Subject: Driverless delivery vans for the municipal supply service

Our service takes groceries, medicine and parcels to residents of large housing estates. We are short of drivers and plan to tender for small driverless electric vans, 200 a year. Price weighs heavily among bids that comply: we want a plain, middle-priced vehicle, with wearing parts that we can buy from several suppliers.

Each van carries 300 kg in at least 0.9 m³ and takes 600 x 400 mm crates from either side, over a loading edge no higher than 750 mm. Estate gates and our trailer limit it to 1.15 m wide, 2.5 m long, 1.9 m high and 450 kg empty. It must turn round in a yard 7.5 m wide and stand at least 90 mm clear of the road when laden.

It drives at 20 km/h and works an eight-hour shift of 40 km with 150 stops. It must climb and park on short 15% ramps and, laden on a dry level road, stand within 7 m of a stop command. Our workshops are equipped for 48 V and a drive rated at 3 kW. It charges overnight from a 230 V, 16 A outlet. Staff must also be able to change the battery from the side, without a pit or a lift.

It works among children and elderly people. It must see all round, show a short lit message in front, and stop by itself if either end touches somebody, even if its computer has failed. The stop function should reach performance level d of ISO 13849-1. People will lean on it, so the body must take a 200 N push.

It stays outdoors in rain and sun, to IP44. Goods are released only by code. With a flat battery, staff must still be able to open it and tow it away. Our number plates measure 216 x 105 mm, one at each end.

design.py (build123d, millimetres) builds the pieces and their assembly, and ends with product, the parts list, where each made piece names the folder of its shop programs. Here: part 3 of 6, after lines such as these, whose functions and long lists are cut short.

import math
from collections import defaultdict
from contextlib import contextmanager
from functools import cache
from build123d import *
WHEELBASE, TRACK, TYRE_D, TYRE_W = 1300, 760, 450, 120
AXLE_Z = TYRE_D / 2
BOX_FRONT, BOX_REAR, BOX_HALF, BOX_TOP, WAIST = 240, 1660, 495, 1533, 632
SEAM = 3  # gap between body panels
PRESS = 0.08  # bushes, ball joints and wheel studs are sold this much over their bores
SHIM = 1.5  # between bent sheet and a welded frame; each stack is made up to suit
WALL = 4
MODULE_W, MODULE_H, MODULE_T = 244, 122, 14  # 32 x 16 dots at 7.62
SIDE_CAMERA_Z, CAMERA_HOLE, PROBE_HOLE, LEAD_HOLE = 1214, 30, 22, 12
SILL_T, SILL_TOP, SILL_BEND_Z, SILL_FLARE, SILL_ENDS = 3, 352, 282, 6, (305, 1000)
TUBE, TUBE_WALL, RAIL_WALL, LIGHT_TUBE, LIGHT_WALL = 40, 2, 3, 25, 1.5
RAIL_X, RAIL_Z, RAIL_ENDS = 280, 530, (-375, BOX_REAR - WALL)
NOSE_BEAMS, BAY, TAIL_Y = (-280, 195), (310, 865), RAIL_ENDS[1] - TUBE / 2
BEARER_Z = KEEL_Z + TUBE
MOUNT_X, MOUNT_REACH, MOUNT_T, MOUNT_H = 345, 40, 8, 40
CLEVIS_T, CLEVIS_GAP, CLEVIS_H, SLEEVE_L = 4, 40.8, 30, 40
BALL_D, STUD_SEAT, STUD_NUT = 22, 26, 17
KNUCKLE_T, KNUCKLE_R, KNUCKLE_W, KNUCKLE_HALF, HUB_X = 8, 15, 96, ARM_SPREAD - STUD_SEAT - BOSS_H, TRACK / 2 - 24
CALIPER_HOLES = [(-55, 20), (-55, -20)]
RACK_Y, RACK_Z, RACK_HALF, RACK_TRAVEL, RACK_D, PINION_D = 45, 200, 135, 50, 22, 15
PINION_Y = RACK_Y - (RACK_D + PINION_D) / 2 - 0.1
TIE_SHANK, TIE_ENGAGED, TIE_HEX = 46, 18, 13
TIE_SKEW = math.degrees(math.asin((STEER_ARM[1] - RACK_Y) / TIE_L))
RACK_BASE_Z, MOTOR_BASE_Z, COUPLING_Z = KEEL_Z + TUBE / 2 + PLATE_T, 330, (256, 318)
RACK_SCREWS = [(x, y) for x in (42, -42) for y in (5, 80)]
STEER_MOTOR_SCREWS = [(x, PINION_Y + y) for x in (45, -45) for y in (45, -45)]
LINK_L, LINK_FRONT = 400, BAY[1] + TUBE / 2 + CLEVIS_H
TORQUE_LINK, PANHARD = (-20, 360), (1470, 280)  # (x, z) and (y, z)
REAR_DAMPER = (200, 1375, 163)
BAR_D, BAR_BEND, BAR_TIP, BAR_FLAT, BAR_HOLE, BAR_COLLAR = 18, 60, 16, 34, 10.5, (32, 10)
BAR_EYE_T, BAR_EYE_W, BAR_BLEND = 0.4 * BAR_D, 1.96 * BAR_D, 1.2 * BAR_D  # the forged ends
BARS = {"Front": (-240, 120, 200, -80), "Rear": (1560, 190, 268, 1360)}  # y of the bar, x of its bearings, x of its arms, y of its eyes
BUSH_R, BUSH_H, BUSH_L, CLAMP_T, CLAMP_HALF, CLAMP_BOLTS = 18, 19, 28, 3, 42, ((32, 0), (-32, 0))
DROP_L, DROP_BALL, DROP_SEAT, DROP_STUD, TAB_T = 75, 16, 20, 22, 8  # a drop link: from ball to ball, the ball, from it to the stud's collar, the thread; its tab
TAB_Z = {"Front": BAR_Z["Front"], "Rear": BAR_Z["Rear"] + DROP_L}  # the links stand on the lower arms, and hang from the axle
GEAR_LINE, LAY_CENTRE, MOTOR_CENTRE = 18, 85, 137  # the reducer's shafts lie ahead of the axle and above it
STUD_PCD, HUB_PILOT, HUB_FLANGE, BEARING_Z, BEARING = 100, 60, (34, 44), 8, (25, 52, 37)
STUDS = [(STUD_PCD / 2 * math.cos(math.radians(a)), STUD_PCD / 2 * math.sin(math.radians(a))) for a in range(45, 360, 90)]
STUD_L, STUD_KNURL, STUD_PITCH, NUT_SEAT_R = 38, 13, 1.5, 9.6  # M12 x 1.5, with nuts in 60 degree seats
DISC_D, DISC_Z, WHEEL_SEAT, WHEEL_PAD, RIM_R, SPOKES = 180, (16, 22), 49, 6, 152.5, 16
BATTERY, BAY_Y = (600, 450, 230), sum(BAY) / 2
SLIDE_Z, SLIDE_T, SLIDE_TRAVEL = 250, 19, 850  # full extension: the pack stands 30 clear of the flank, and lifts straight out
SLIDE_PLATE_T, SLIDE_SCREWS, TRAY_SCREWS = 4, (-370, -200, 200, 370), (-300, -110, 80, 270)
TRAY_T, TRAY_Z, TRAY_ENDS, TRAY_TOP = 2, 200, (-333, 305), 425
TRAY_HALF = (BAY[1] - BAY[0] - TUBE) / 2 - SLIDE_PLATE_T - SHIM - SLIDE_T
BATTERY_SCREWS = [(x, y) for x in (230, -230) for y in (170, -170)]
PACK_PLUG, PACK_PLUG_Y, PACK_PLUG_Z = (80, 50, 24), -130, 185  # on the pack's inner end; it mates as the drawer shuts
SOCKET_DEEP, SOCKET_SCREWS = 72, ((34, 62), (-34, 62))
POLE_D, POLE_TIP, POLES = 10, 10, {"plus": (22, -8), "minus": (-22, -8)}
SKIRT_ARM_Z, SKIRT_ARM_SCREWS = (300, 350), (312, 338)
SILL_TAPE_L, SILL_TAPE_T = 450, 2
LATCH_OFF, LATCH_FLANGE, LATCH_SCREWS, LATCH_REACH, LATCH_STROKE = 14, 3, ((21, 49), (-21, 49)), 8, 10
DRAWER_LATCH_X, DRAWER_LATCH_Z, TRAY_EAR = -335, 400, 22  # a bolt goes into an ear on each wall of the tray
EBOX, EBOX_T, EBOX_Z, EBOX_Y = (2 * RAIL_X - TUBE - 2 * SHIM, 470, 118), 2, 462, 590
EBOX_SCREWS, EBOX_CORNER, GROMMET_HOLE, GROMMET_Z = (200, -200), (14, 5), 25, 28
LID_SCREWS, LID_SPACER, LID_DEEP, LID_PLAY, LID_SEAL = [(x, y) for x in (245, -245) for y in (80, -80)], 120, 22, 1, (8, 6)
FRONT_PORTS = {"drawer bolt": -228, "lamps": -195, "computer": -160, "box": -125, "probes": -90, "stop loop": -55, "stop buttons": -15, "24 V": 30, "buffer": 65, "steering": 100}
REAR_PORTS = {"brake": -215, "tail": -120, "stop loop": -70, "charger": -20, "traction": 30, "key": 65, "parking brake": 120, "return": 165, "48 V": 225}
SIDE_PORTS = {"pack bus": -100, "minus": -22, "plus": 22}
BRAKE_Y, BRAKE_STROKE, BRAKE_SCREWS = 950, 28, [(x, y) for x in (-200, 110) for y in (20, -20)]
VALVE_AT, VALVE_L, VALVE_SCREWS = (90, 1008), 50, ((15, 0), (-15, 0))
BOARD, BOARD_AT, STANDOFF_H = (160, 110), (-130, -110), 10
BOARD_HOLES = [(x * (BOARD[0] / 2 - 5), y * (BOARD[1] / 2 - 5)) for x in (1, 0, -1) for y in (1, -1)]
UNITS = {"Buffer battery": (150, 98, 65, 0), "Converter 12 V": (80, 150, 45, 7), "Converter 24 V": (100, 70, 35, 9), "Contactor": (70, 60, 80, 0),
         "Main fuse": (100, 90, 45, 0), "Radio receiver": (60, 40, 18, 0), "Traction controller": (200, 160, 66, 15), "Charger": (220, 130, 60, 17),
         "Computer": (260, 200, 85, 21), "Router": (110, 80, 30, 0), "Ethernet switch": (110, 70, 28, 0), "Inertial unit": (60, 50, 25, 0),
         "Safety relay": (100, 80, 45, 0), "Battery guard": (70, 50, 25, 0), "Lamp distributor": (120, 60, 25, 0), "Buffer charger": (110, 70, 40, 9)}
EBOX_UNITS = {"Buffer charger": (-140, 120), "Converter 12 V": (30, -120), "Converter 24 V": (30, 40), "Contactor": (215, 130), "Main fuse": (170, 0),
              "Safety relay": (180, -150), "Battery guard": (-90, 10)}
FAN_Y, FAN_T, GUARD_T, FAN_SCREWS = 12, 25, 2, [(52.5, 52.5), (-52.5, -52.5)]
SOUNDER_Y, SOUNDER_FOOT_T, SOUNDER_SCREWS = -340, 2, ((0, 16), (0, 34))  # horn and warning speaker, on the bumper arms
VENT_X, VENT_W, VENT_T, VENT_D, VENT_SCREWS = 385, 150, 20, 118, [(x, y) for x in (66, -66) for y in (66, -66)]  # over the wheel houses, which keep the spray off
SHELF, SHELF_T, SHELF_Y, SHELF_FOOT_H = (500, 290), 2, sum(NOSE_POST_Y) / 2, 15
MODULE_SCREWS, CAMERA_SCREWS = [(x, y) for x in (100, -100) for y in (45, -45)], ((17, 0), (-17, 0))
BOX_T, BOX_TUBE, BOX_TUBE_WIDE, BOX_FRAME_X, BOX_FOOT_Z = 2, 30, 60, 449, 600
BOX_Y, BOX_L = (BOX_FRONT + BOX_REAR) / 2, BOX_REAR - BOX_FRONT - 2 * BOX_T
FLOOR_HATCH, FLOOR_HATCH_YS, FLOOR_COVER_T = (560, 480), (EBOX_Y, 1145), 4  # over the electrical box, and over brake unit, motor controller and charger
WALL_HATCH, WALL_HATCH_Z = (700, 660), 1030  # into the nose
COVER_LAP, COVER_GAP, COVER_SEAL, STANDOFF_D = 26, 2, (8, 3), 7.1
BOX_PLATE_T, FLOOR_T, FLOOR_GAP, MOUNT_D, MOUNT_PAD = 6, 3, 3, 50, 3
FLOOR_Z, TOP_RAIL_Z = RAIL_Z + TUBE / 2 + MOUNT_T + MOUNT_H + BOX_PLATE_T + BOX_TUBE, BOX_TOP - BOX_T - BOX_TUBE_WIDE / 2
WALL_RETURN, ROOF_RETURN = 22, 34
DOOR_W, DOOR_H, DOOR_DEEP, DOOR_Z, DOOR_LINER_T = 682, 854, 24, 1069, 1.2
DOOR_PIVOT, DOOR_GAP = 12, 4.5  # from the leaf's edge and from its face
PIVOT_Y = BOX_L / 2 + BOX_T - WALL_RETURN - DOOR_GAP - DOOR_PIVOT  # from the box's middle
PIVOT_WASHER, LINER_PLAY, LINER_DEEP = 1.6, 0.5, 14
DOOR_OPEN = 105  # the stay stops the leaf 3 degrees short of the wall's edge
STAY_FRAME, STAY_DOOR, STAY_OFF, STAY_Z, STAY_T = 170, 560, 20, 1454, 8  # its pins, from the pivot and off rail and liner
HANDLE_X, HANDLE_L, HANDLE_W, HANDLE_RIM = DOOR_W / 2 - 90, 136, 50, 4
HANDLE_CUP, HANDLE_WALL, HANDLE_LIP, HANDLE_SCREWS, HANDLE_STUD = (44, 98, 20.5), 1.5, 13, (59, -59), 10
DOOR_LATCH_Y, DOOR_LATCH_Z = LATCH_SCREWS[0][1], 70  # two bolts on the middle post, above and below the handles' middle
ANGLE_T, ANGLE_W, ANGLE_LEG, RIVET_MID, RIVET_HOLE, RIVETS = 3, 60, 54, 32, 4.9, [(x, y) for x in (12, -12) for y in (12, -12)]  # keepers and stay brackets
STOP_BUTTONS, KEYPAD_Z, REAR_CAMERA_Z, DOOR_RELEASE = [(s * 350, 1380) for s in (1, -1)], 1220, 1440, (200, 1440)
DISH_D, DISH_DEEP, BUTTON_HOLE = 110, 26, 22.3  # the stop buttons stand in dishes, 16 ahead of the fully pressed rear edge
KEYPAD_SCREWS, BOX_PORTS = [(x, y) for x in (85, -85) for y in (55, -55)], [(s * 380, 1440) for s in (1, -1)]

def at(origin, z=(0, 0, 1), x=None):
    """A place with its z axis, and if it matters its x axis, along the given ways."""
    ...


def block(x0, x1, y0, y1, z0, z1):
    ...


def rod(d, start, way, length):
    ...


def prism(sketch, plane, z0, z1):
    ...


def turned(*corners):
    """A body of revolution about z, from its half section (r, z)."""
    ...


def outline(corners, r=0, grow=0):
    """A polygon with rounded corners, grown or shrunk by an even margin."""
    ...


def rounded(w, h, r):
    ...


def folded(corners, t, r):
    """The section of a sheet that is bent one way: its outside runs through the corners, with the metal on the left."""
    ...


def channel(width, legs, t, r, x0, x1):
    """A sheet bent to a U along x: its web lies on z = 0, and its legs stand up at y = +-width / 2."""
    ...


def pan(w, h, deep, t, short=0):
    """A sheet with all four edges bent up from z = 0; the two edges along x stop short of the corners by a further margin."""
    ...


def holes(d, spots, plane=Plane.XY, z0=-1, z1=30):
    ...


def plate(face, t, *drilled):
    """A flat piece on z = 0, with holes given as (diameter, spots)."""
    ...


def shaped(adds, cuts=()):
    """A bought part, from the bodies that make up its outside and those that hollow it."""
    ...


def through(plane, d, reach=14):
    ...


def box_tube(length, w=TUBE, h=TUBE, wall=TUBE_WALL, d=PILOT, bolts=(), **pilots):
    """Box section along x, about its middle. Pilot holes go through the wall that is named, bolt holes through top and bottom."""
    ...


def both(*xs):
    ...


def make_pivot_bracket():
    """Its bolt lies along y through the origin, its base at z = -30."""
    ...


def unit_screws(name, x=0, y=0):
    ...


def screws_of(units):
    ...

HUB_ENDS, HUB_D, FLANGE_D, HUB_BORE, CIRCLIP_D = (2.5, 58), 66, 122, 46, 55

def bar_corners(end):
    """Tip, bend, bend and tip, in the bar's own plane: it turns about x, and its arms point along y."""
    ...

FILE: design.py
def link_seat(end, s, z):
    """Where a drop link's stud seats, on the outer face of a bar's eye or of a tab; z points inboard along the stud, and y up."""
    _, _, x, y = BARS[end]
    return at((s * (x + BAR_EYE_T / 2), y, z), (-s, 0, 0), (0, -s, 0))


def stabiliser(end):
    _, first, second, (x, tip) = bar_corners(end)
    root = tip - BAR_FLAT - BAR_BLEND
    with BuildPart() as bar:
        with BuildLine() as path:
            FilletPolyline((-x, root), first, second, (x, root), radius=BAR_BEND)
        with BuildSketch(Plane((-x, root, 0), x_dir=(1, 0, 0), z_dir=(0, -1, 0))):
            Circle(BAR_D / 2)
        sweep(path=path.line)
        for arm in (Plane((u, root, 0), x_dir=(1, 0, 0), z_dir=(0, 1, 0)) for u in both(x)):
            with BuildSketch(arm):
                Circle(BAR_D / 2)
            with BuildSketch(arm.offset(BAR_BLEND)) as eye:
                SlotOverall(BAR_EYE_W, BAR_EYE_T, rotation=90)
            loft(ruled=True)
            extrude(eye.sketch, BAR_FLAT, dir=(0, 1, 0))
        add(holes(BAR_HOLE, [(tip - BAR_TIP, 0)], Plane.YZ, -x - BAR_D, x + BAR_D), mode=Mode.SUBTRACT)
    return bar.part


def make_front_stabiliser_bar():
    return stabiliser("Front")


def make_stabiliser_bar():
    return stabiliser("Rear")


def saddle(r, length):
    """A D that stands on z = 0, round a bar along y."""
    return [block(-r, r, -length / 2, length / 2, 0, BUSH_H), rod(2 * r, (0, -length / 2, BUSH_H), (0, 1, 0), length) & block(-r, r, -length, length, BUSH_H, BUSH_H + r)]


def make_bar_bush():
    """It opens at a slit to go over the bar; the slit isn't drawn"""
    return shaped(saddle(BUSH_R, BUSH_L), holes(BAR_D, [(0, BUSH_H)], Plane.XZ, -BUSH_L, BUSH_L))


def make_bar_collar():
    """Beside each bush it keeps the bar from walking sideways. Its two halves and their screws are drawn as one ring"""
    return make_washer(BAR_D, *BAR_COLLAR)


def make_drop_link():
    """Two ball sockets on a rod along y; both open toward z."""
    ends = [Pos(0, y) for y in both(DROP_L / 2)]
    cup = turned((0, -11), (8, -11), (12, -7), (12, 3), (11, 4), (0, 4))
    return shaped([*(end * cup for end in ends), rod(9, (0, -DROP_L / 2, -2), (0, 1, 0), DROP_L)], [end * Solid.make_sphere(DROP_BALL / 2 + 0.03) for end in ends])


def make_drop_link_stud():
    """Ball, neck, boot, a collar with spanner flats, and an M10 stud."""
    end = DROP_SEAT + DROP_STUD
    stud = turned((0, 0), (4, 0), (4, 11), (7.5, 13), (7.5, DROP_SEAT), (5, DROP_SEAT), (5, end - 1), (4, end), (0, end))
    return shaped([Solid.make_sphere(DROP_BALL / 2), stud, hexagon(17, DROP_SEAT - 5, DROP_SEAT)])


def make_bar_clamp():
    return shaped([*saddle(BUSH_R + CLAMP_T, BUSH_L - 4), prism(rounded(2 * CLAMP_HALF, BUSH_L - 4, 4), Plane.XY, 0, CLAMP_T)], [*saddle(BUSH_R, BUSH_L), *holes(9, CLAMP_BOLTS)])


# ======================================================================== steering gear, rear axle and brake unit
RACK_CASE, DRIVE_SHAFT, SHAFT_FLAT = 66, 14, 5.5


def flatted(z0, z1, grow=0):
    """A shaft with a flat, on the pinion's axis."""
    return rod(DRIVE_SHAFT + 2 * grow, (0, PINION_Y, z0), (0, 0, 1), z1 - z0).cut(block(SHAFT_FLAT + grow, 20, -50, 100, z0, z1))


def pinion(grow):
    return Pos(0, PINION_Y) * turned((0, 172 - grow), (7.5 + grow, 172 - grow), (7.5 + grow, 222 - grow), (14 + grow, 222 - grow), (14 + grow, 232 + grow), (7.5 + grow, 232 + grow), (7.5 + grow, COUPLING_Z[0]), (0, COUPLING_Z[0]))


def make_steering_gear_housing():
    return shaped([rod(44, (-RACK_CASE, RACK_Y, RACK_Z), (1, 0, 0), 2 * RACK_CASE), rod(42, (0, PINION_Y, RACK_BASE_Z), (0, 0, 1), 90),
                   block(-50, 50, RACK_Y - 8, RACK_Y + 8, RACK_BASE_Z, RACK_Z), prism(outline([(-54, -7), (54, -7), (54, 92), (-54, 92)], 8), Plane.XY, RACK_BASE_Z, RACK_BASE_Z + 14)],
                  [rod(RACK_D + 0.1, (-80, RACK_Y, RACK_Z), (1, 0, 0), 160), pinion(0.05), *holes(8, RACK_SCREWS, z0=RACK_BASE_Z, z1=RACK_BASE_Z + 14)])


def make_steering_rack():
    """A ball socket on its centre line at each end is also its stop."""
    stop, ends = RACK_CASE + RACK_TRAVEL, [at((s * RACK_HALF, RACK_Y, RACK_Z), (s, 0, 0)) for s in (1, -1)]
    cup, mouth = turned((0, stop - RACK_HALF), (16, stop - RACK_HALF), (16, 4), (14, 6), (0, 6)), turned((0, 3.5), (10.2, 3.5), (13, 6.5), (0, 6.5))
    return shaped([rod(RACK_D, (-stop, RACK_Y, RACK_Z), (1, 0, 0), 2 * stop), *(end * cup for end in ends)], [end * room for end in ends for room in (Solid.make_sphere(BALL_D / 2 + 0.03), mouth)])


def make_axial_ball_stud():
    """Ball, neck and a shank with an M12 hole and spanner flats."""
    return shaped([Solid.make_sphere(BALL_D / 2), turned((0, 0), (5.5, 0), (5.5, 15), (9, 18), (9, TIE_SHANK), (0, TIE_SHANK))],
                  [rod(12, (0, 0, TIE_SHANK), (0, 0, -1), TIE_ENGAGED + 4), *(block(x, x + 2, -9, 9, TIE_SHANK - 10, TIE_SHANK) for x in (8, -10))])


def make_rack_gaiter():
    """From the housing's end, over the ball at the origin, to the stud's shank; x points to the rear."""
    def hull(wall):
        start = RACK_CASE - RACK_HALF
        folds = [(wall + (24 if k % 2 else 18), start * (1 - k / 13)) for k in range(1, 13)]
        return [turned((0, start - 10), (22 + wall, start - 10), (22 + wall, start), *folds, (0, folds[-1][1])), Solid.make_sphere(20 + wall),
                Rot(0, TIE_SKEW, 0) * turned((0, 10), (16 + wall, 10), (9 + wall, 24), (9 + wall, 33), (0, 33))]

    return shaped(hull(1.5), hull(0))


def make_steering_pinion():
    return shaped([pinion(0), flatted(COUPLING_Z[0], COUPLING_Z[0] + 20)])


COUPLING_SCREWS = (COUPLING_Z[0] + 10, COUPLING_Z[1] - 10)


def make_universal_joint():
    z0, z1 = COUPLING_Z
    middle = (z0 + z1) / 2
    return shaped([rod(28, (0, PINION_Y, z0), (0, 0, 1), z1 - z0)],
                  [flatted(z0, z0 + 21, 0.02), flatted(z1 - 21, z1, 0.02), *holes(5, [(PINION_Y, z) for z in COUPLING_SCREWS], Plane.YZ, 0, 20),
                   *(block(x, x + 9, PINION_Y + y, PINION_Y + y + 9, middle - 9, middle + 9) for x in (6, -15) for y in (6, -15))])


def worm_wheel(grow):
    z = MOTOR_BASE_Z
    return Pos(0, PINION_Y) * turned((0, COUPLING_Z[1]), (8 + grow, COUPLING_Z[1]), (8 + grow, z + 22 - grow), (28 + grow, z + 22 - grow), (28 + grow, z + 38 + grow), (8 + grow, z + 38 + grow), (8 + grow, z + 54 + grow), (0, z + 54 + grow))


def make_steering_motor():
    z, top = MOTOR_BASE_Z, Plane((0, PINION_Y, 0))
    front = Plane((0, PINION_Y, z + 34), x_dir=(1, 0, 0), z_dir=(0, -1, 0))
    return shaped([prism(rounded(110, 110, 10), top, z, z + 8), prism(rounded(76, 76, 12), top, z, z + 64), rod(44, (0, PINION_Y, z + 64), (0, 0, 1), 18),
                   prism(rounded(60, 60, 8), front, 30, 180), block(-12, 12, PINION_Y - 170, PINION_Y - 140, z + 60, z + 76)],
                  [worm_wheel(0.05), *holes(9, STEER_MOTOR_SCREWS, z0=z, z1=z + 9)])


def make_steering_motor_shaft():
    return shaped([worm_wheel(0), flatted(COUPLING_Z[1] - 20, COUPLING_Z[1])])


def on_gear_line(distance):
    return -distance * math.cos(math.radians(GEAR_LINE)), distance * math.sin(math.radians(GEAR_LINE))


def along_x(distance, *corners):
    """A body of revolution (r, x) on one of the reducer's shafts, in the axle's frame."""
    return at((0, *on_gear_line(distance)), (1, 0, 0)) * turned(*corners)


def disc_x(distance, r, x0, x1):
    return rod(2 * r, (x0, *on_gear_line(distance)), (1, 0, 0), x1 - x0)


def axle_pivots():
    """The brackets on the axle, in its own frame: (pivot, way from base to pivot, bolt's axis)."""
    y = LINK_FRONT + LINK_L - WHEELBASE
    return ([((s * RAIL_X, y, BEARER_Z - AXLE_Z), (0, 0, -1), (s, 0, 0)) for s in (1, -1)]
            + [((s * REAR_DAMPER[0], REAR_DAMPER[1] - WHEELBASE, REAR_DAMPER[2] - AXLE_Z), (0, 1, 0), (s, 0, 0)) for s in (1, -1)]
            + [((TORQUE_LINK[0], y, TORQUE_LINK[1] - AXLE_Z), (0, 0, 1), (-1, 0, 0)), ((RAIL_X - LINK_L, PANHARD[0] - WHEELBASE, PANHARD[1] - AXLE_Z), (0, 0, 1), (0, 1, 0))])


def bracket_place(pivot, way, bolt):
    return at(pivot, way, Vector(bolt).cross(Vector(way)))


AXLE_TAB = (BARS["Rear"][3] - WHEELBASE, TAB_Z["Rear"] - AXLE_Z)  # the drop links' holes, as (y, z)


def make_axle_housing():
    """The axle's maker welds on the six brackets and the drop links' two tabs to order; they are drawn as part of the casing"""
    with BuildSketch(Plane.YZ.offset(-70)) as case:
        for distance, r in ((0, 82), (MOTOR_CENTRE, 42)):
            with Locations(on_gear_line(distance)):
                Circle(r)
        flat = [Vector(0, r).rotate(Axis.Z, s * 17 + 90 - 90 * s - GEAR_LINE) + Vector(on_gear_line(distance)) for s, distance, r in ((1, 0, 82), (1, MOTOR_CENTRE, 42), (-1, MOTOR_CENTRE, 42), (-1, 0, 82))]
        Polygon(*[(p.X, p.Y) for p in flat], align=None)
    ends = [at((s * HUB_X, 0, 0), (s, 0, 0), (0, 1, 0)) for s in (1, -1)]
    x, y, seat = RAIL_X - LINK_L, PANHARD[0] - WHEELBASE, PANHARD[1] - CLEVIS_H - AXLE_Z
    with BuildSketch() as tab:
        with Locations(AXLE_TAB):
            Circle(BAR_TIP)
        Polygon((20, -17), (AXLE_TAB[0] + 11, AXLE_TAB[1] - 11), (AXLE_TAB[0] - 11, AXLE_TAB[1] + 11), (-20, 17), align=None)
        with Locations(AXLE_TAB):
            Circle(BAR_HOLE / 2, mode=Mode.SUBTRACT)
    tab_x = BARS["Rear"][2] + (BAR_EYE_T - TAB_T) / 2
    return shaped([Solid.extrude(case.sketch.faces()[0], (100, 0, 0)), disc_x(0, 28, -HUB_X, HUB_X), disc_x(MOTOR_CENTRE, 72, 20, 30), rod(14, (-45, -60, 40), (0, 0, 1), 52), rod(20, (-20, 0, 0), (0, 0, -1), 88),
                   *(end * prism(outline([(-70, -33), (36, -33), (36, 33), (-70, 33)], 6), Plane.XY, -KNUCKLE_T, 0) for end in ends), *(end * rod(HUB_D, (0, 0, 0), (0, 0, 1), HUB_FLANGE[0] - 2) for end in ends),
                   *(block(s * RAIL_X - 20, s * RAIL_X + 20, 0, 30, -24, -2) for s in (1, -1)), *(block(s * REAR_DAMPER[0] - 16, s * REAR_DAMPER[0] + 16, 12, 46, -78, -8) for s in (1, -1)),
                   block(TORQUE_LINK[0] - 16, TORQUE_LINK[0] + 16, 0, 30, 60, 106), block(x - 16, x + 16, 0, y + 16, -10, seat + 1), *(bracket_place(*pivot) * make_pivot_bracket() for pivot in axle_pivots()),
                   *(prism(tab.sketch, Plane.YZ, u - TAB_T / 2, u + TAB_T / 2) for u in both(tab_x))],
                  [disc_x(0, 15.05, -420, 420), disc_x(0, 72, -56, 20), disc_x(LAY_CENTRE, 42, -56, -8), disc_x(LAY_CENTRE, 9.05, -66, 6), disc_x(MOTOR_CENTRE, 16, -56, -8), disc_x(MOTOR_CENTRE, 10.05, -66, 31),
                   *(end * turned((0, 8.9), (24.05, 8.9), (24.05, 25.1), (0, 25.1)) for end in ends), *(end * hole for end in ends for hole in holes(9, CALIPER_HOLES, z0=-10, z1=0))])


def half_shaft(side, inner):
    """Shaft, bearing collar, flange, pilot and four M12 studs."""
    end, (f0, f1) = at((side * HUB_X, 0, 0), (side, 0, 0), (0, 1, 0)), HUB_FLANGE
    return [end * turned((0, inner - HUB_X), (15, inner - HUB_X), (15, 9), (24, 9), (24, 25), (15, 25), (15, f0), (FLANGE_D / 2, f0), (FLANGE_D / 2, f1), (HUB_PILOT / 2, f1), (HUB_PILOT / 2, HUB_ENDS[1]), (0, HUB_ENDS[1])),
            *(end * stud for stud in holes(12, STUDS, z0=f1, z1=f0 + STUD_L))]


def make_left_half_shaft():
    """With the differential's cage and the final wheel, whose teeth aren't drawn"""
    return shaped([*half_shaft(1, -20), disc_x(0, 67.9, -54, -34), disc_x(0, 42, -34, 16)], [disc_x(0, 15.05, -60, -25)])


def make_right_half_shaft():
    return shaped(half_shaft(-1, 25.2))


def make_lay_gear():
    return shaped([disc_x(LAY_CENTRE, 9, -65.9, 5.9), disc_x(LAY_CENTRE, 16.9, -54, -30), disc_x(LAY_CENTRE, 38.9, -30, -12)])


MOTOR_X, PARK_X, PARK_LEVER = (30, 190), 240, 105


def make_traction_motor_stator():
    x0, x1 = MOTOR_X
    fins = [corner for x in range(x0 + 20, x1 - 20, 14) for corner in ((70, x), (63, x), (63, x + 8), (70, x + 8))]
    y, z = on_gear_line(MOTOR_CENTRE)
    return shaped([along_x(MOTOR_CENTRE, (10.05, x0), (70, x0), *fins, (70, x1), (10.05, x1), (10.05, x1 - 16), (38.5, x1 - 16), (38.5, x0 + 16), (10.05, x0 + 16)), block(90, 160, y - 26, y + 26, z + 58, z + 88)])


def make_traction_motor_rotor():
    x0, x1 = MOTOR_X
    return shaped([disc_x(MOTOR_CENTRE, 10, -65.9, PARK_X - 8), disc_x(MOTOR_CENTRE, 12.9, -30, -12), disc_x(MOTOR_CENTRE, 38, x0 + 26, x1 - 26), disc_x(MOTOR_CENTRE, 55, x1 + 6, x1 + 14)])


def make_parking_brake():
    """The lever on top lifts it by hand, for towing."""
    x, (y, z) = MOTOR_X[1], on_gear_line(MOTOR_CENTRE)
    return shaped([along_x(MOTOR_CENTRE, (12, x), (66, x), (66, PARK_X - 4), (62, PARK_X), (0, PARK_X), (0, PARK_X - 6), (12, PARK_X - 6), (12, x + 14.2), (56, x + 14.2), (56, x + 5.8), (12, x + 5.8)),
                   block(PARK_X - 14, PARK_X - 6, y - 5, y + 5, z + 60, z + PARK_LEVER + 6)])


BRAKE_Z = 32


def make_brake_actuator():
    return shaped([block(-220, 130, -30, 30, 0, 12), prism(rounded(60, 60, 8), Plane((0, 0, BRAKE_Z), x_dir=(0, 1, 0), z_dir=(1, 0, 0)), -240, -40), block(-230, -200, -12, 12, 60, 74)],
                  [rod(14.1, (-150, 0, BRAKE_Z), (1, 0, 0), 120), rod(30.1, (-150, 0, BRAKE_Z), (1, 0, 0), 30 + BRAKE_STROKE), *holes(6, BRAKE_SCREWS, z1=12)])


def make_brake_pushrod():
    """Ball nut, rod and the master cylinder's piston."""
    return shaped([rod(30, (-150, 0, BRAKE_Z), (1, 0, 0), 30), rod(14, (-130, 0, BRAKE_Z), (1, 0, 0), 160), rod(19, (20, 0, BRAKE_Z), (1, 0, 0), 70)])


def make_master_cylinder():
    """Two M10 x 1 ports, and a pressure sensor on its end."""
    return shaped([rod(36, (10, 0, BRAKE_Z), (1, 0, 0), 160), block(20, 125, -12, 12, 12, BRAKE_Z), rod(20, (170, 0, BRAKE_Z), (1, 0, 0), 36), block(60, 150, -10, 10, BRAKE_Z, BRAKE_Z + 20),
                   *(rod(16, (x, 0, BRAKE_Z), (0, s, 0), 26) for x, s in ((80, -1), (150, 1)))], [rod(19.1, (9, 0, BRAKE_Z), (1, 0, 0), 140)])


def make_proportioning_valve():
    """In the rear circuit: its inlet is at +x, and an outlet for each caliper at -x."""
    return shaped([prism(rounded(VALVE_L - 8, 24, 2), Plane.XY, 0, BRAKE_Z + 12), rod(20, (-VALVE_L / 2, 0, BRAKE_Z), (1, 0, 0), VALVE_L)], holes(5, VALVE_SCREWS, z1=12))

def make_brake_reservoir():
    return shaped([prism(rounded(100, 50, 10), Plane((105, 0, 0)), BRAKE_Z + 20, BRAKE_Z + 44), rod(34, (125, 0, BRAKE_Z + 44), (0, 0, 1), 8)])


# ======================================================================== wheels
WHEEL_Z = TRACK / 2 - HUB_X  # the tyre's middle, out from the knuckle's web


def nut_cone(z0, z1):
    """A wheel nut's 60 degree seat; z = 0 is the wheel's face."""
    return turned((0, z0), *((NUT_SEAT_R + z * math.tan(math.radians(30)), z) for z in (z0, z1)), (0, z1))


def make_wheel_stud():
    return shaped([shank(12, STUD_L), rod(STUD_KNURL + PRESS, (0, 0, 0), (0, 0, -1), 9), rod(18, (0, 0, 0), (0, 0, 1), 4)])


def make_wheel_nut():
    return shaped([nut_cone(-4, 2), hexagon(19, 2, 13)], holes(12, [(0, 0)], z0=-5))


def make_rim():
    c, r = WHEEL_Z, RIM_R
    outer = [(165, c - 55), (165, c - 52), (r, c - 52), (r, c - 34), (142, c - 26), (142, c + 26), (r, c + 34), (r, c + 52), (165, c + 52), (165, c + 55)]
    inner = [(r - 2.5, c + 55), (r - 2.5, c + 47), (r - 1.7, c + 47), (r - 1.7, c + 41), (r - 2.5, c + 41), (r - 2.5, c + 35), (139, c + 28), (110, c + 38), (75, WHEEL_SEAT + WHEEL_PAD), (HUB_PILOT / 2 + 0.1, WHEEL_SEAT + WHEEL_PAD), (HUB_PILOT / 2 + 0.1, WHEEL_SEAT), (75, WHEEL_SEAT),
             (110, c + 34), (139, c + 24), (139, c - 27), (r - 2.5, c - 35), (r - 2.5, c - 55)]
    windows = [(108 * math.cos(a * math.pi / 4), 108 * math.sin(a * math.pi / 4)) for a in range(8)]
    return shaped([turned(*outer, *inner)], holes(14, STUDS, z1=60) + [Pos(x, y, WHEEL_SEAT + WHEEL_PAD) * nut_cone(-5, 1) for x, y in STUDS] + holes(30, windows, z1=70))


def make_tyre():
    """120/60-12."""
    c, r, half = WHEEL_Z, TYRE_D / 2, TYRE_W / 2
    with BuildPart() as tyre:
        with BuildSketch(Plane.XZ):
            with BuildLine():
                for s in (1, -1):
                    Polyline((165.1, c + s * 52), (RIM_R, c + s * 52), (RIM_R, c + s * 40), (185, c + s * 52), (205, c + s * 44), (213, c))
                    ThreePointArc((165.1, c + s * 52), (189, c + s * half), (212, c + s * 53))
                    ThreePointArc((212, c + s * 53), (219, c + s * 46), (222, c + s * 37))
                ThreePointArc((222, c + 37), (r, c), (222, c - 37))
            make_face()
            with Locations(*[(r, c + z) for z in (-28, -10, 10, 28)]):
                Rectangle(12, 5, mode=Mode.SUBTRACT)
        revolve(axis=Axis.Z)
    return tyre.part


def make_wheel_trim():
    """Thin swept spokes from a round boss; a barbed ring behind them snaps into the rim's groove."""
    z = WHEEL_Z + 55
    with BuildPart() as trim:
        with BuildSketch(Plane.XY.offset(z)):
            with BuildLine():
                ThreePointArc((28, -4.5), (96, 14), (158, -12))
                Line((158, -12), (161, -6))
                ThreePointArc((161, -6), (96, 22), (28, 4.5))
                Line((28, 4.5), (28, -4.5))
            make_face()
        spoke = extrude(amount=4, dir=(0, 0, 1), mode=Mode.PRIVATE)
        add([spoke.rotate(Axis.Z, k * 360 / SPOKES) for k in range(SPOKES)])
        add(turned((0, z + 3), (30, z + 1), (30, z - 4), (36, z - 4), (36, z + 4), (30, z + 7), (0, z + 9)))
        add(turned((RIM_R - 4.1, z - 16), (RIM_R - 2.9, z - 16), (RIM_R - 2.55, z - 13), (RIM_R - 1.9, z - 9), (RIM_R - 1.9, z - 8.1), (RIM_R - 2.55, z - 8.1), (RIM_R - 2.55, z), (RIM_R - 4.1, z)))
    return trim.part


# ======================================================================== battery drawer and electrics
SLIDE_HALF = SLIDE_TRAVEL / 2  # half a slide's length, and the travel of each of its two stages


def slide_member(*half):
    """Along x; y stands off the plate that the slide is screwed to."""
    return prism(outline([*half, *((y, -z) for y, z in half[::-1])]), Plane.YZ, -SLIDE_HALF, SLIDE_HALF)


def slide_stop(y, z, travel=0):
    """A stage's peg, or with a travel the groove that it runs in."""
    play = 0.5 * (travel > 0)
    return block(SLIDE_HALF - 15 - travel - play / 5, SLIDE_HALF - 5 + play / 5, y - 2 - play, y + 0.5, z - 4 - play, z + 4 + play)


def make_slide_outer():
    member = slide_member((6, 34), (12.5, 34), (12.5, 30), (15, 30), (15, 38), (0, 38))
    return shaped([member], [slide_stop(6, 14, SLIDE_HALF), *holes(6, [(x, 0) for x in SLIDE_SCREWS], Plane.XZ, -7, 0)])


def make_slide_middle():
    member = slide_member((9, 24), (13, 24), (13, 20), (16, 20), (16, 29.9), (12.4, 29.9), (12.4, 33.9), (6.1, 33.9))
    return shaped([member, slide_stop(6, 14)], [slide_stop(9, -14, SLIDE_HALF)])


def make_slide_inner():
    member = slide_member((SLIDE_T, 19.9), (12.9, 19.9), (12.9, 23.9), (9.1, 23.9))
    return shaped([member, slide_stop(9, -14)], holes(6, [(x, 0) for x in TRAY_SCREWS], Plane.XZ, -SLIDE_T, -9))


def make_battery_tray():
    with BuildPart() as tray:
        (x0, x1), ear = TRAY_ENDS, DRAWER_LATCH_Z - TRAY_EAR - TRAY_Z
        add(channel(2 * TRAY_HALF, TRAY_TOP - TRAY_Z, TRAY_T, TRAY_T, x0 - TRAY_EAR, x1))
        add(prism(outline([(x0, 0), (x0, ear - TRAY_EAR), (x0 - TRAY_EAR, ear), (x0 - TRAY_EAR, 0)]), Plane.XZ, -300, 300), mode=Mode.SUBTRACT)
        add(prism(outline([(-250, 260), (-250, 155), (-190, 100), (400, 100), (400, 260)]), Plane.XZ, -300, 300), mode=Mode.SUBTRACT)
        add(holes(6.6, [(x, SLIDE_Z - TRAY_Z) for x in TRAY_SCREWS], Plane.XZ, -300, 300) + holes(6.6, BATTERY_SCREWS), mode=Mode.SUBTRACT)
        add(holes(12, [(DRAWER_LATCH_X, DRAWER_LATCH_Z - TRAY_Z)], Plane.XZ, -300, 300), mode=Mode.SUBTRACT)
    return tray.part


SKIRT_ARM_X = BOX_HALF - WALL - SILL_T - SILL_TAPE_T


def skirt_arm(width, reach):
    """A U whose web carries sill and skirt; z points inboard, x up."""
    return channel(width, reach, TRAY_T, TRAY_T, *SKIRT_ARM_Z)


def make_drawer_front():
    return shaped([skirt_arm(2 * (TRAY_HALF + TRAY_T), SKIRT_ARM_X - RAIL_X + 10)])


def make_skirt_bracket():
    with BuildPart() as bracket:
        add(skirt_arm(BAY[1] - BAY[0] - TUBE - 2 * SHIM, SKIRT_ARM_X - RAIL_X + 14))
        add(holes(5.5, [(z, SKIRT_ARM_X - RAIL_X) for z in SKIRT_ARM_SCREWS], Plane.XZ, -300, 300), mode=Mode.SUBTRACT)
    return bracket.part


def make_sill_tape():
    """Bonds a sill to its steel carrier and lets it grow in the sun; x along the van, z outward"""
    return shaped([block(-SILL_TAPE_L / 2, SILL_TAPE_L / 2, *SKIRT_ARM_Z, 0, SILL_TAPE_T)])


PLUG_SEAT = Plane((BATTERY[0] / 2, PACK_PLUG_Y, PACK_PLUG_Z), x_dir=(0, 1, 0), z_dir=(1, 0, 0))


def make_battery():
    w, d, h = BATTERY
    return shaped([prism(rounded(w, d, 10), Plane.XY, 0, h - 14), prism(rounded(w, d + 4, 10), Plane.XY, h - 18, h - 14), prism(rounded(w - 16, d - 16, 10), Plane.XY, h - 14, h),
                   prism(rounded(*PACK_PLUG[:2], 6), PLUG_SEAT, 0, PACK_PLUG[2]), rod(50, (-w / 2, 120, 150), (-1, 0, 0), 20), block(-w / 2 - 26, -w / 2, -70, 70, 140, 160)],
                  [block(-w / 2 - 18, -w / 2, -55, 55, 139, 161), *holes(6, BATTERY_SCREWS, z1=14), *holes(POLE_D, POLES.values(), PLUG_SEAT, POLE_TIP - 3, PACK_PLUG[2])])


def make_battery_socket():
    """About the pack's plug. Its mouth leads the plug in, its contacts float, and its pilot pins part first."""
    w, h, deep = PACK_PLUG
    mouth = Solid.make_loft([Pos(0, 0, z) * rounded(w + grow, h + grow, 6 + grow / 2).outer_wire() for z, grow in ((6, 9), (11, 1))], ruled=True)
    return shaped([prism(rounded(w + 16, h + 16, 10), Plane.XY, 6, SOCKET_DEEP), block(-w / 2 - 6, w / 2 + 6, 0, SOCKET_SCREWS[0][1] + 10, LIGHT_TUBE, LIGHT_TUBE + 6)],
                  [mouth, prism(rounded(w + 1, h + 1, 6.5), Plane.XY, 6, deep + 0.5), *holes(5.5, SOCKET_SCREWS, z1=40), *holes(POLE_D, POLES.values(), z1=SOCKET_DEEP)])


def make_socket_pin():
    """The lead is crimped in its tail. The sprung sleeve that grips it in the pack's plug is drawn as a bore"""
    r = POLE_D / 2
    return shaped([turned((0, POLE_TIP), (r - 1.5, POLE_TIP), (r, POLE_TIP + 2), (r, SOCKET_DEEP), (0, SOCKET_DEEP))])


def latch_bolt(grow, stroke=0):
    return turned((0, -16), (3 + grow, -16), (5 + grow, -11), (5 + grow, 14), (8 + grow, 14), (8 + grow, 40 + stroke), (2 + grow, 40 + stroke), (2 + grow, 74), (0, 74))


def make_latch():
    """Motor bolt: its tapered nose comes out along -z, the flange lies at x = -14."""
    return shaped([block(-LATCH_OFF, LATCH_OFF, -13, 13, 0, 68), block(-LATCH_OFF, LATCH_FLANGE - LATCH_OFF, -28, 28, 36, 62)], [latch_bolt(0.05, LATCH_STROKE), *holes(5.5, LATCH_SCREWS, Plane.YZ, -20, 0)])


def make_latch_bolt():
    """The knob on its tail draws it from inside."""
    return shaped([latch_bolt(0), turned((0, 74), (5, 74), (9, 78), (9, 81), (0, 81))])


def ebox_ports():
    """The grommets' places in the electrical box's own frame."""
    w, d, _ = EBOX
    return [at((x, e * d / 2, RAIL_Z - EBOX_Z), (0, e, 0)) for e, ports in ((-1, FRONT_PORTS), (1, REAR_PORTS)) for x in ports.values()] + [at((w / 2, y, GROMMET_Z), (1, 0, 0)) for y in SIDE_PORTS.values()]


def make_electrical_box():
    w, d, h = EBOX
    with BuildPart() as box:
        add(pan(w, d, h, EBOX_T))
        add(holes(5.5, screws_of(EBOX_UNITS) + LID_SCREWS) + holes(4.2, [(BOARD_AT[0] + x, BOARD_AT[1] + y) for x, y in BOARD_HOLES]), mode=Mode.SUBTRACT)
        add(holes(7, [(y, RAIL_Z - EBOX_Z) for y in EBOX_SCREWS], Plane.YZ, -w, w), mode=Mode.SUBTRACT)
        add([through(Plane(port), GROMMET_HOLE, 4) for port in ebox_ports()], mode=Mode.SUBTRACT)
    return box.part


def make_corner_angle():
    """Bonded inside a corner of the electrical box."""
    leg, foot = EBOX_CORNER
    return shaped([prism(folded([(0, leg), (0, 0), (leg, 0)], EBOX_T, EBOX_T), Plane.XY, 0, EBOX[2] - foot)])


def make_corner_sealant():
    """Fills the bends' relief under a corner angle."""
    leg, foot = EBOX_CORNER
    with BuildPart() as plug:
        add(block(0, leg, 0, leg, EBOX_T - foot, 0))
        floor = plug.edges().group_by(Axis.Z)[0]
        fillet([floor.sort_by(Axis.X)[0], floor.sort_by(Axis.Y)[0]], EBOX_T)
    return plug.part


def make_lid_spacer():
    return shaped([hexagon(8, 0, LID_SPACER)], [rod(5, (0, 0, z), (0, 0, way), 12) for z, way in ((0, 1), (LID_SPACER, -1))])


def make_electrical_lid():
    w, d = (size + 2 * (EBOX_T + LID_PLAY) for size in EBOX[:2])
    with BuildPart() as lid:
        add(pan(w, d, LID_DEEP, EBOX_T))
        add(holes(5.5, LID_SCREWS), mode=Mode.SUBTRACT)
    return lid.part


def make_lid_seal():
    """Sponge strip in the lid; the lid stops on its spacers and presses it from 6 to 4."""
    (w, d, _), (wide, thick) = EBOX, LID_SEAL
    return shaped([prism(rounded(w, d, 3), Plane.XY, 0, thick)], [prism(rounded(w - 2 * wide, d - 2 * wide, 2), Plane.XY, 0, thick)])


def make_grommet():
    """Its membrane closes round the cables that pierce it; it is drawn open"""
    r, t = GROMMET_HOLE / 2, EBOX_T
    return shaped([turned((9.5, 2), (r + 3, 2), (r + 3, 0), (r, 0), (r, -t), (r + 0.8, -t), (r - 1, -t - 4), (9.5, -t - 4))])


def make_earth_stud():
    return shaped([turned((0, 0), (3, 0), (3, 15.4), (2.4, 16), (0, 16))])


def make_earth_terminal():
    return shaped([rod(11, (0, 0, 0), (0, 0, 1), 0.8), block(-2, 2, 0, 9, 0, 0.8), rod(4, (0, 8, 2.1), (0, 1, 0), 9)], holes(6.4, [(0, 0)]))


def make_controller_board():
    return plate(rounded(*BOARD, 3), 1.6, (3.2, BOARD_HOLES))


def make_unit(name):
    """A bought box with cooling fins, a keyed socket on top at its front, and M5 holes underneath."""
    w, d, h, fins = UNITS[name]
    gaps = [block(x - 3, x + 3, 26 - d / 2, d, h - 12, h) for x in (k * (w - 20) / fins - (w - 20) / 2 for k in range(fins + 1))] if fins else []
    seat = [Pos(0, FAN_Y) * hole for hole in holes(4, FAN_SCREWS, z0=h - 12, z1=h)] if name == "Computer" else []
    pads = [Pos(0, FAN_Y) * pad for pad in holes(14, FAN_SCREWS, z0=h - 14, z1=h)] if seat else []
    with BuildPart() as unit:
        extrude(rounded(w, d, 4), h)
        add(block(-w / 3, w / 3, 4 - d / 2, 20 - d / 2, h, h + 6))
        for cut in gaps + holes(5, unit_screws(name), z1=12):
            add(cut, mode=Mode.SUBTRACT)
        for pad, hole in zip(pads, seat):
            add(pad)
            add(hole, mode=Mode.SUBTRACT)
    return unit.part


def sounder(d, deep):
    """A round case that faces forward, on an angle foot."""
    r, t = d / 2, SOUNDER_FOOT_T
    case = at((0, 0, r + 8), (0, -1, 0)) * turned((0, 0), (r - 14, 0), (r, deep - 10), (r, deep), (r - 5, deep), (r - 8, deep - 3), (0, deep - 3))
    return shaped([case, block(-12, 12, 0, t, 0, r + 20), block(-12, 12, 0, SOUNDER_SCREWS[1][1] + 10, 0, t)], holes(5.5, SOUNDER_SCREWS))


def make_horn():
    return sounder(72, 28)


def make_warning_speaker():
    return sounder(90, 44)


def make_fan():
    blades = [Rot(0, 0, k * 360 / 7) * Pos(38, 0, 12.5) * Rot(35, 0, 0) * block(-20, 18, -12, 12, -0.7, 0.7) for k in range(7)]
    frame = prism(rounded(120, 120, 6), Plane.XY, 0, FAN_T).cut(rod(116, (0, 0, 0), (0, 0, 1), FAN_T), *holes(4.5, FAN_SCREWS))
    return shaped([frame, block(-59, 59, -3, 3, 0, 2), block(-3, 3, -59, 59, 0, 2), rod(42, (0, 0, 0), (0, 0, 1), 23), *blades])


def make_fan_guard():
    rings = [turned((r - 1, 0), (r + 1, 0), (r + 1, GUARD_T), (r - 1, GUARD_T)) for r in range(10, 59, 8)]
    spokes = [Rot(0, 0, a) * block(-length, length, -1.5, 1.5, 0, GUARD_T) for a, length in ((45, 72), (135, 58))]
    return shaped([*rings, *spokes, *holes(10, FAN_SCREWS, z0=0, z1=GUARD_T)], holes(4.5, FAN_SCREWS))


def vent(rise):
    """A frame with a filter mat in its mouth, under a slotted hood of the given height."""
    top = VENT_T + rise
    return shaped([prism(rounded(VENT_W, VENT_W, 6), Plane.XY, 0, VENT_T), prism(rounded(124, 124, 6), Plane.XY, VENT_T, top)],
                  [rod(VENT_D, (0, 0, 0), (0, 0, 1), 5), rod(VENT_D, (0, 0, 13), (0, 0, 1), top - 15), *holes(4, VENT_SCREWS, z1=11), *(block(-40, 40, y - 2, y + 2, top - 3, top) for y in range(-36, 37, 6))])


def make_filter_fan():
    """Its impeller isn't drawn"""
    return vent(40)


def make_outlet_filter():
    return vent(4)


def make_display_module():
    w, h = MODULE_W / 2 - 0.1, MODULE_H / 2
    return shaped([block(-w, w, -h, h, 0, MODULE_T), block(-16, 16, -6, 6, -10, 0)],
                  [*holes(4, MODULE_SCREWS, z0=0, z1=9), *(block(-w, w, y * 7.62 - 0.8, y * 7.62 + 0.8, MODULE_T - 1.5, MODULE_T) for y in range(-7, 8))])


def make_front_camera():
    return shaped([prism(rounded(46, 40, 4), Plane.XY, 0, 24), rod(22, (0, 0, 24), (0, 0, 1), 20), rod(10, (0, 0, 0), (0, 0, -1), 10)], holes(4, CAMERA_SCREWS, z0=0, z1=9))


def make_shelf_buffer():
    return shaped([rod(20, (0, 0, 0), (0, 0, 1), SHELF_FOOT_H), rod(6, (0, 0, -10), (0, 0, 1), SHELF_FOOT_H + 22)])


def make_box_buffer():
    """A hard pad: the box is bolted solid to the frame, and keeps its seams to the panels."""
    return shaped([turned((5.5, 0), (MOUNT_D / 2, 0), (MOUNT_D / 2, MOUNT_PAD), (5.5, MOUNT_PAD))])


def make_box_spacer():
    r, h = MOUNT_D / 2, MOUNT_H - MOUNT_PAD
    return shaped([turned((5, 0), (r - 1, 0), (r, 1), (r, h - 1), (r - 1, h), (5, h))])


# ======================================================================== cargo box
BOX_INNER = 2 * BOX_FRAME_X - BOX_TUBE


def make_box_sill():
    return box_tube(BOX_L, BOX_TUBE, BOX_TUBE_WIDE)


def make_box_top_rail():
    rivets = [(y + u, STAY_Z + STAY_T + RIVET_MID + v - TOP_RAIL_Z) for y in both(PIVOT_Y - STAY_FRAME) for u, v in RIVETS]
    return shaped([box_tube(BOX_L, BOX_TUBE, BOX_TUBE_WIDE)], holes(RIVET_HOLE, rivets, Plane.XZ, -BOX_TUBE, 0))


POST_ENDS = (BOX_FOOT_Z + BOX_TUBE_WIDE, TOP_RAIL_Z - BOX_TUBE_WIDE / 2)


def make_box_post():
    return box_tube(POST_ENDS[1] - POST_ENDS[0], BOX_TUBE, BOX_TUBE_WIDE)


def make_box_latch_post():
    return box_tube(POST_ENDS[1] - POST_ENDS[0], BOX_TUBE, BOX_TUBE_WIDE, near=[DOOR_Z + z + u - sum(POST_ENDS) / 2 for z in both(DOOR_LATCH_Z) for u, _ in LATCH_SCREWS])


def make_box_bearer():
    return box_tube(BOX_INNER, BOX_TUBE, BOX_TUBE)


def make_box_foot():
    return plate(outline([(-35, -28), (35, -28), (35, MOUNT_REACH + 8), (-35, MOUNT_REACH + 8)], 6), BOX_PLATE_T, (11, [(0, 0)]))


def make_door_pivot_plate():
    root = BOX_FRAME_X + BOX_TUBE / 2 - BOX_HALF + DOOR_PIVOT
    return plate(outline([(root, -13), (9.5, -13), (9.5, 13), (root, 13)], 1), BOX_PLATE_T, (10, [(0, 0)]))


def cover_screws(opening, steps):
    w, h = (size / 2 + COVER_LAP - 9 for size in opening)
    return [(w * (2 * i / steps - 1), h * (2 * j / steps - 1)) for i in range(steps + 1) for j in range(steps + 1) if {i, j} & {0, steps}]


FLOOR_SCREWS, WALL_SCREWS = cover_screws(FLOOR_HATCH, 2), cover_screws(WALL_HATCH, 4)


def floor_outline():
    return rounded(BOX_INNER - 2 * FLOOR_GAP, BOX_L - 2 * FLOOR_GAP, 3)


def make_cargo_floor():
    with BuildPart() as floor:
        add(plate(floor_outline(), FLOOR_T, (STANDOFF_D, [(x, y + middle - BOX_Y) for middle in FLOOR_HATCH_YS for x, y in FLOOR_SCREWS])))
        add([prism(rounded(*FLOOR_HATCH, 10), Plane((0, y - BOX_Y, 0)), 0, FLOOR_T) for y in FLOOR_HATCH_YS], mode=Mode.SUBTRACT)
    return floor.part


def make_floor_sealant():
    return shaped([block(-BOX_INNER / 2, BOX_INNER / 2, -BOX_L / 2, BOX_L / 2, 0, FLOOR_T)], [prism(floor_outline(), Plane.XY, 0, FLOOR_T)])


def cover(opening, t, screws):
    return plate(rounded(*(size + 2 * COVER_LAP for size in opening), 8), t, (4.5, screws))


def cover_seal(w, h):
    """Sponge strip round an opening; the cover stops on its standoffs and presses it from 3 to 2."""
    wide, thick = COVER_SEAL
    return shaped([prism(rounded(w + 4 + 2 * wide, h + 4 + 2 * wide, 12 + wide), Plane.XY, 0, thick)], [prism(rounded(w + 4, h + 4, 12), Plane.XY, 0, thick)])


def make_floor_cover():
    return cover(FLOOR_HATCH, FLOOR_COVER_T, FLOOR_SCREWS)


def make_floor_cover_seal():
    return cover_seal(*FLOOR_HATCH)


def make_wall_cover():
    return cover(WALL_HATCH, BOX_T, WALL_SCREWS)


def make_wall_cover_seal():
    return cover_seal(*WALL_HATCH)


def box_wall(*drilled):
    """x across, y up, z into the box."""
    with BuildPart() as wall:
        add(Rot(0, 0, 90) * channel(2 * BOX_HALF, WALL_RETURN, BOX_T, BOX_T, WAIST + SEAM / 2, BOX_TOP - ROOF_RETURN - 1))
        add(block(2 * BOX_T + 1.5 - BOX_HALF, BOX_HALF - 2 * BOX_T - 1.5, BOX_FOOT_Z, BOX_TOP - BOX_T - 0.3, 0, BOX_T))
        for d, spots in drilled:
            add(holes(d, spots), mode=Mode.SUBTRACT)
    return wall.part


def make_front_wall():
    wall = box_wall((GROMMET_HOLE, BOX_PORTS), (STANDOFF_D, [(x, WALL_HATCH_Z + y) for x, y in WALL_SCREWS]))
    return shaped([wall], [prism(rounded(*WALL_HATCH, 10), Plane((0, WALL_HATCH_Z, 0)), 0, BOX_T)])


def make_rear_wall():
    return box_wall((DISH_D + 1, STOP_BUTTONS), (BUTTON_HOLE, [DOOR_RELEASE]), (CAMERA_HOLE, [(0, REAR_CAMERA_Z), (0, KEYPAD_Z)]), (4.5, [(x, KEYPAD_Z + y) for x, y in KEYPAD_SCREWS]))


KEY_HOLES = [(along, across) for along in both(PIVOT_Y) for across in both(BOX_HALF - DOOR_PIVOT)]  # a hexagon key reaches the doors' upper pivots through the roof


def make_roof():
    half = (BOX_REAR - BOX_FRONT) / 2
    return shaped([channel(2 * BOX_HALF, ROOF_RETURN, BOX_T, BOX_T, -half, half)], holes(RIVET_HOLE, KEY_HOLES))


def make_roof_plug():
    """A sealed rivet, which has to be drilled out"""
    return make_blind_rivet(BOX_T)


def make_door():
    """Its outside lies on z = 0 and z points into the box; it hangs at its -x edge.
    There the top and bottom flanges run on past their bends to the leaf's edge, 12 from the clinch nuts."""
    with BuildPart() as door:
        add(pan(DOOR_W, DOOR_H, DOOR_DEEP, BOX_T, -1))
        add([block(-DOOR_W / 2, DOOR_PIVOT - DOOR_W / 2, y - BOX_T / 2, y + BOX_T / 2, 2 * BOX_T + 0.5, DOOR_DEEP) for y in both((DOOR_H - BOX_T) / 2)])
        add(holes(5.5, [(HANDLE_X, y) for y in HANDLE_SCREWS]) + holes(8.7, [(DOOR_PIVOT - DOOR_W / 2, DOOR_PIVOT)], Plane.XZ, -DOOR_H, DOOR_H), mode=Mode.SUBTRACT)
        with BuildSketch(), Locations((HANDLE_X, 0)):
            RectangleRounded(HANDLE_CUP[0] + 0.6, HANDLE_CUP[1] + 0.6, 6)
        extrude(amount=BOX_T, mode=Mode.SUBTRACT)
    return door.part


# The middles of the rivets on the liner: the keeper's, and the stay's at both edges, since the leaves are turned over for the other hand
KEEPER_PAD = (PIVOT_Y - DOOR_LATCH_Y - LATCH_REACH - RIVET_MID + DOOR_PIVOT - DOOR_W / 2, DOOR_LATCH_Z)
STAY_PADS = {up: (STAY_DOOR + DOOR_PIVOT - DOOR_W / 2, up * (STAY_Z - RIVET_MID - DOOR_Z)) for up in (1, -1)}


def make_door_liner():
    """Bonded into the leaf with a gap-filling adhesive"""
    rivets = [(x + u, y + v) for x, y in (KEEPER_PAD, *STAY_PADS.values()) for u, v in RIVETS]
    return shaped([pan(DOOR_W - 2 * (BOX_T + LINER_PLAY), DOOR_H - 2 * (BOX_T + LINER_PLAY), LINER_DEEP, DOOR_LINER_T, 22)], holes(RIVET_HOLE, rivets))


def make_liner_adhesive():
    """Fills the play between the flanges of liner and leaf"""
    w, h = DOOR_W - 2 * BOX_T, DOOR_H - 2 * BOX_T
    with BuildPart() as bead:
        with BuildSketch(Plane.XY.offset(2 * DOOR_LINER_T)):
            Rectangle(w, h)
            Rectangle(w - 2 * LINER_PLAY, h - 2 * LINER_PLAY, mode=Mode.SUBTRACT)
        extrude(amount=LINER_DEEP - 2 * DOOR_LINER_T)
        add(holes(14, [(DOOR_PIVOT - DOOR_W / 2, DOOR_DEEP - DOOR_PIVOT)], Plane.XZ, -DOOR_H, DOOR_H), mode=Mode.SUBTRACT)
    return bead.part


def make_liner_doubler():
    return plate(rounded(110, 110, 10), BOX_T, (RIVET_HOLE, RIVETS))


def riveted_angle(*corners):
    """A strap that ends in a leg along z, with four rivet holes."""
    x = corners[-1][0]
    strap = prism(folded([*corners, (x, ANGLE_LEG)], ANGLE_T, ANGLE_T), Plane.XZ, -ANGLE_W / 2, ANGLE_W / 2)
    return shaped([strap], holes(RIVET_HOLE, [(u, RIVET_MID + v) for u, v in RIVETS], Plane.YZ, x - ANGLE_T, x))


KEEPER_REACH = BOX_HALF - DOOR_DEEP - (BOX_INNER / 2 - LATCH_OFF)


def make_door_keeper():
    """The bolt's slot is the origin; x points to the door, and a ramp of 30 degrees lifts the bolt as the door shuts"""
    with BuildPart() as keeper:
        add(riveted_angle((-33, 11), (-14, 0), (KEEPER_REACH, 0)))
        with BuildSketch():
            SlotCenterToCenter(5, 10.6, rotation=90)
        extrude(amount=ANGLE_T, mode=Mode.SUBTRACT)
    return keeper.part


def make_stay_bracket():
    return shaped([riveted_angle((-12, 0), (STAY_OFF, 0))], holes(6.1, [(0, 0)]))


# The stay's pins, from the door's pivot: along the shut leaf, and inward
STAY_PINS = [Vector(STAY_FRAME, BOX_HALF - DOOR_PIVOT - BOX_INNER / 2 + STAY_OFF), Vector(STAY_DOOR, DOOR_DEEP - DOOR_PIVOT + STAY_OFF)]
STAY_SHUT, STAY_OPEN = (STAY_PINS[1].rotate(Axis.Z, -angle) - STAY_PINS[0] for angle in (0, DOOR_OPEN))
STAY_STROKE = STAY_OPEN.length - STAY_SHUT.length


def stay_bar(x0, x1, wall):
    return block(x0, x1, wall - 8, 8 - wall, wall + 0.1, STAY_T - 0.1 - wall)


def make_stay_tube():
    return shaped([stay_bar(0, STAY_SHUT.length - 16, 0), *holes(18, [(0, 0)], z0=0.1, z1=STAY_T - 0.1)],
                  [stay_bar(12, 30 + STAY_STROKE, 1.2), stay_bar(12, STAY_SHUT.length, 2), *holes(8.1, [(0, 0)])])


def make_stay_rod():
    eye = [(STAY_SHUT.length, 0)]
    return shaped([stay_bar(15, 30, 1.25), stay_bar(15, STAY_SHUT.length, 2.05), *holes(18, eye, z0=0.1, z1=STAY_T - 0.1)], holes(8.1, eye))


def make_door_handle():
    """Its cup is sunk into the leaf. The fingers go in by an opening of 28 x 95 and have 20 of room under its lip."""
    w, h, deep = HANDLE_CUP
    with BuildPart() as handle:
        extrude(rounded(HANDLE_W, HANDLE_L, 14), HANDLE_RIM)
        fillet(handle.edges().group_by(Axis.Z)[-1], 2)
        extrude(rounded(w, h, 6), -deep)
        add(holes(5, [(0, y) for y in HANDLE_SCREWS], z0=-HANDLE_STUD, z1=0))
        w, h = w - 2 * HANDLE_WALL, h - 2 * HANDLE_WALL
        add(prism(rounded(w, h, 4.5), Plane.XY, HANDLE_WALL - deep, 1), mode=Mode.SUBTRACT)
        add(prism(rounded(w - HANDLE_LIP, h, 4.5), Plane((-HANDLE_LIP / 2, 0, 0)), 0, HANDLE_RIM), mode=Mode.SUBTRACT)
    return handle.part


SEAL_W, SEAL_H = PIVOT_Y - 14.5 - 16, DOOR_H - 14


def make_door_seal():
    """Sponge profile 12 x 10, joined to a frame; the door presses it to 7. It is hollow and drawn full"""
    return shaped([prism(rounded(SEAL_W, SEAL_H, 14), Plane.XY, 0, 10)], [prism(rounded(SEAL_W - 24, SEAL_H - 24, 4), Plane.XY, 0, 10)])


def make_pivot_bush():
    return shaped([turned((4.02, 1), (7.5, 1), (7.5, 0), (5 + PRESS / 2, 0), (5 + PRESS / 2, -3.7), (4.55, -4.5), (4.02, -4.5))])


def make_pivot_screw(shoulder):
    """ISO 7379, 8 across, M6: the shoulder's end is the origin, the thread points to +z."""
    head = -shoulder - 5.5
    return shaped([turned((0, head), (6.5, head), (6.5, -shoulder), (3.99, -shoulder), (3.99, 0), (3, 0), (3, 10.4), (2.4, 11), (0, 11))], [hexagon(4, head, head + 3.2)])
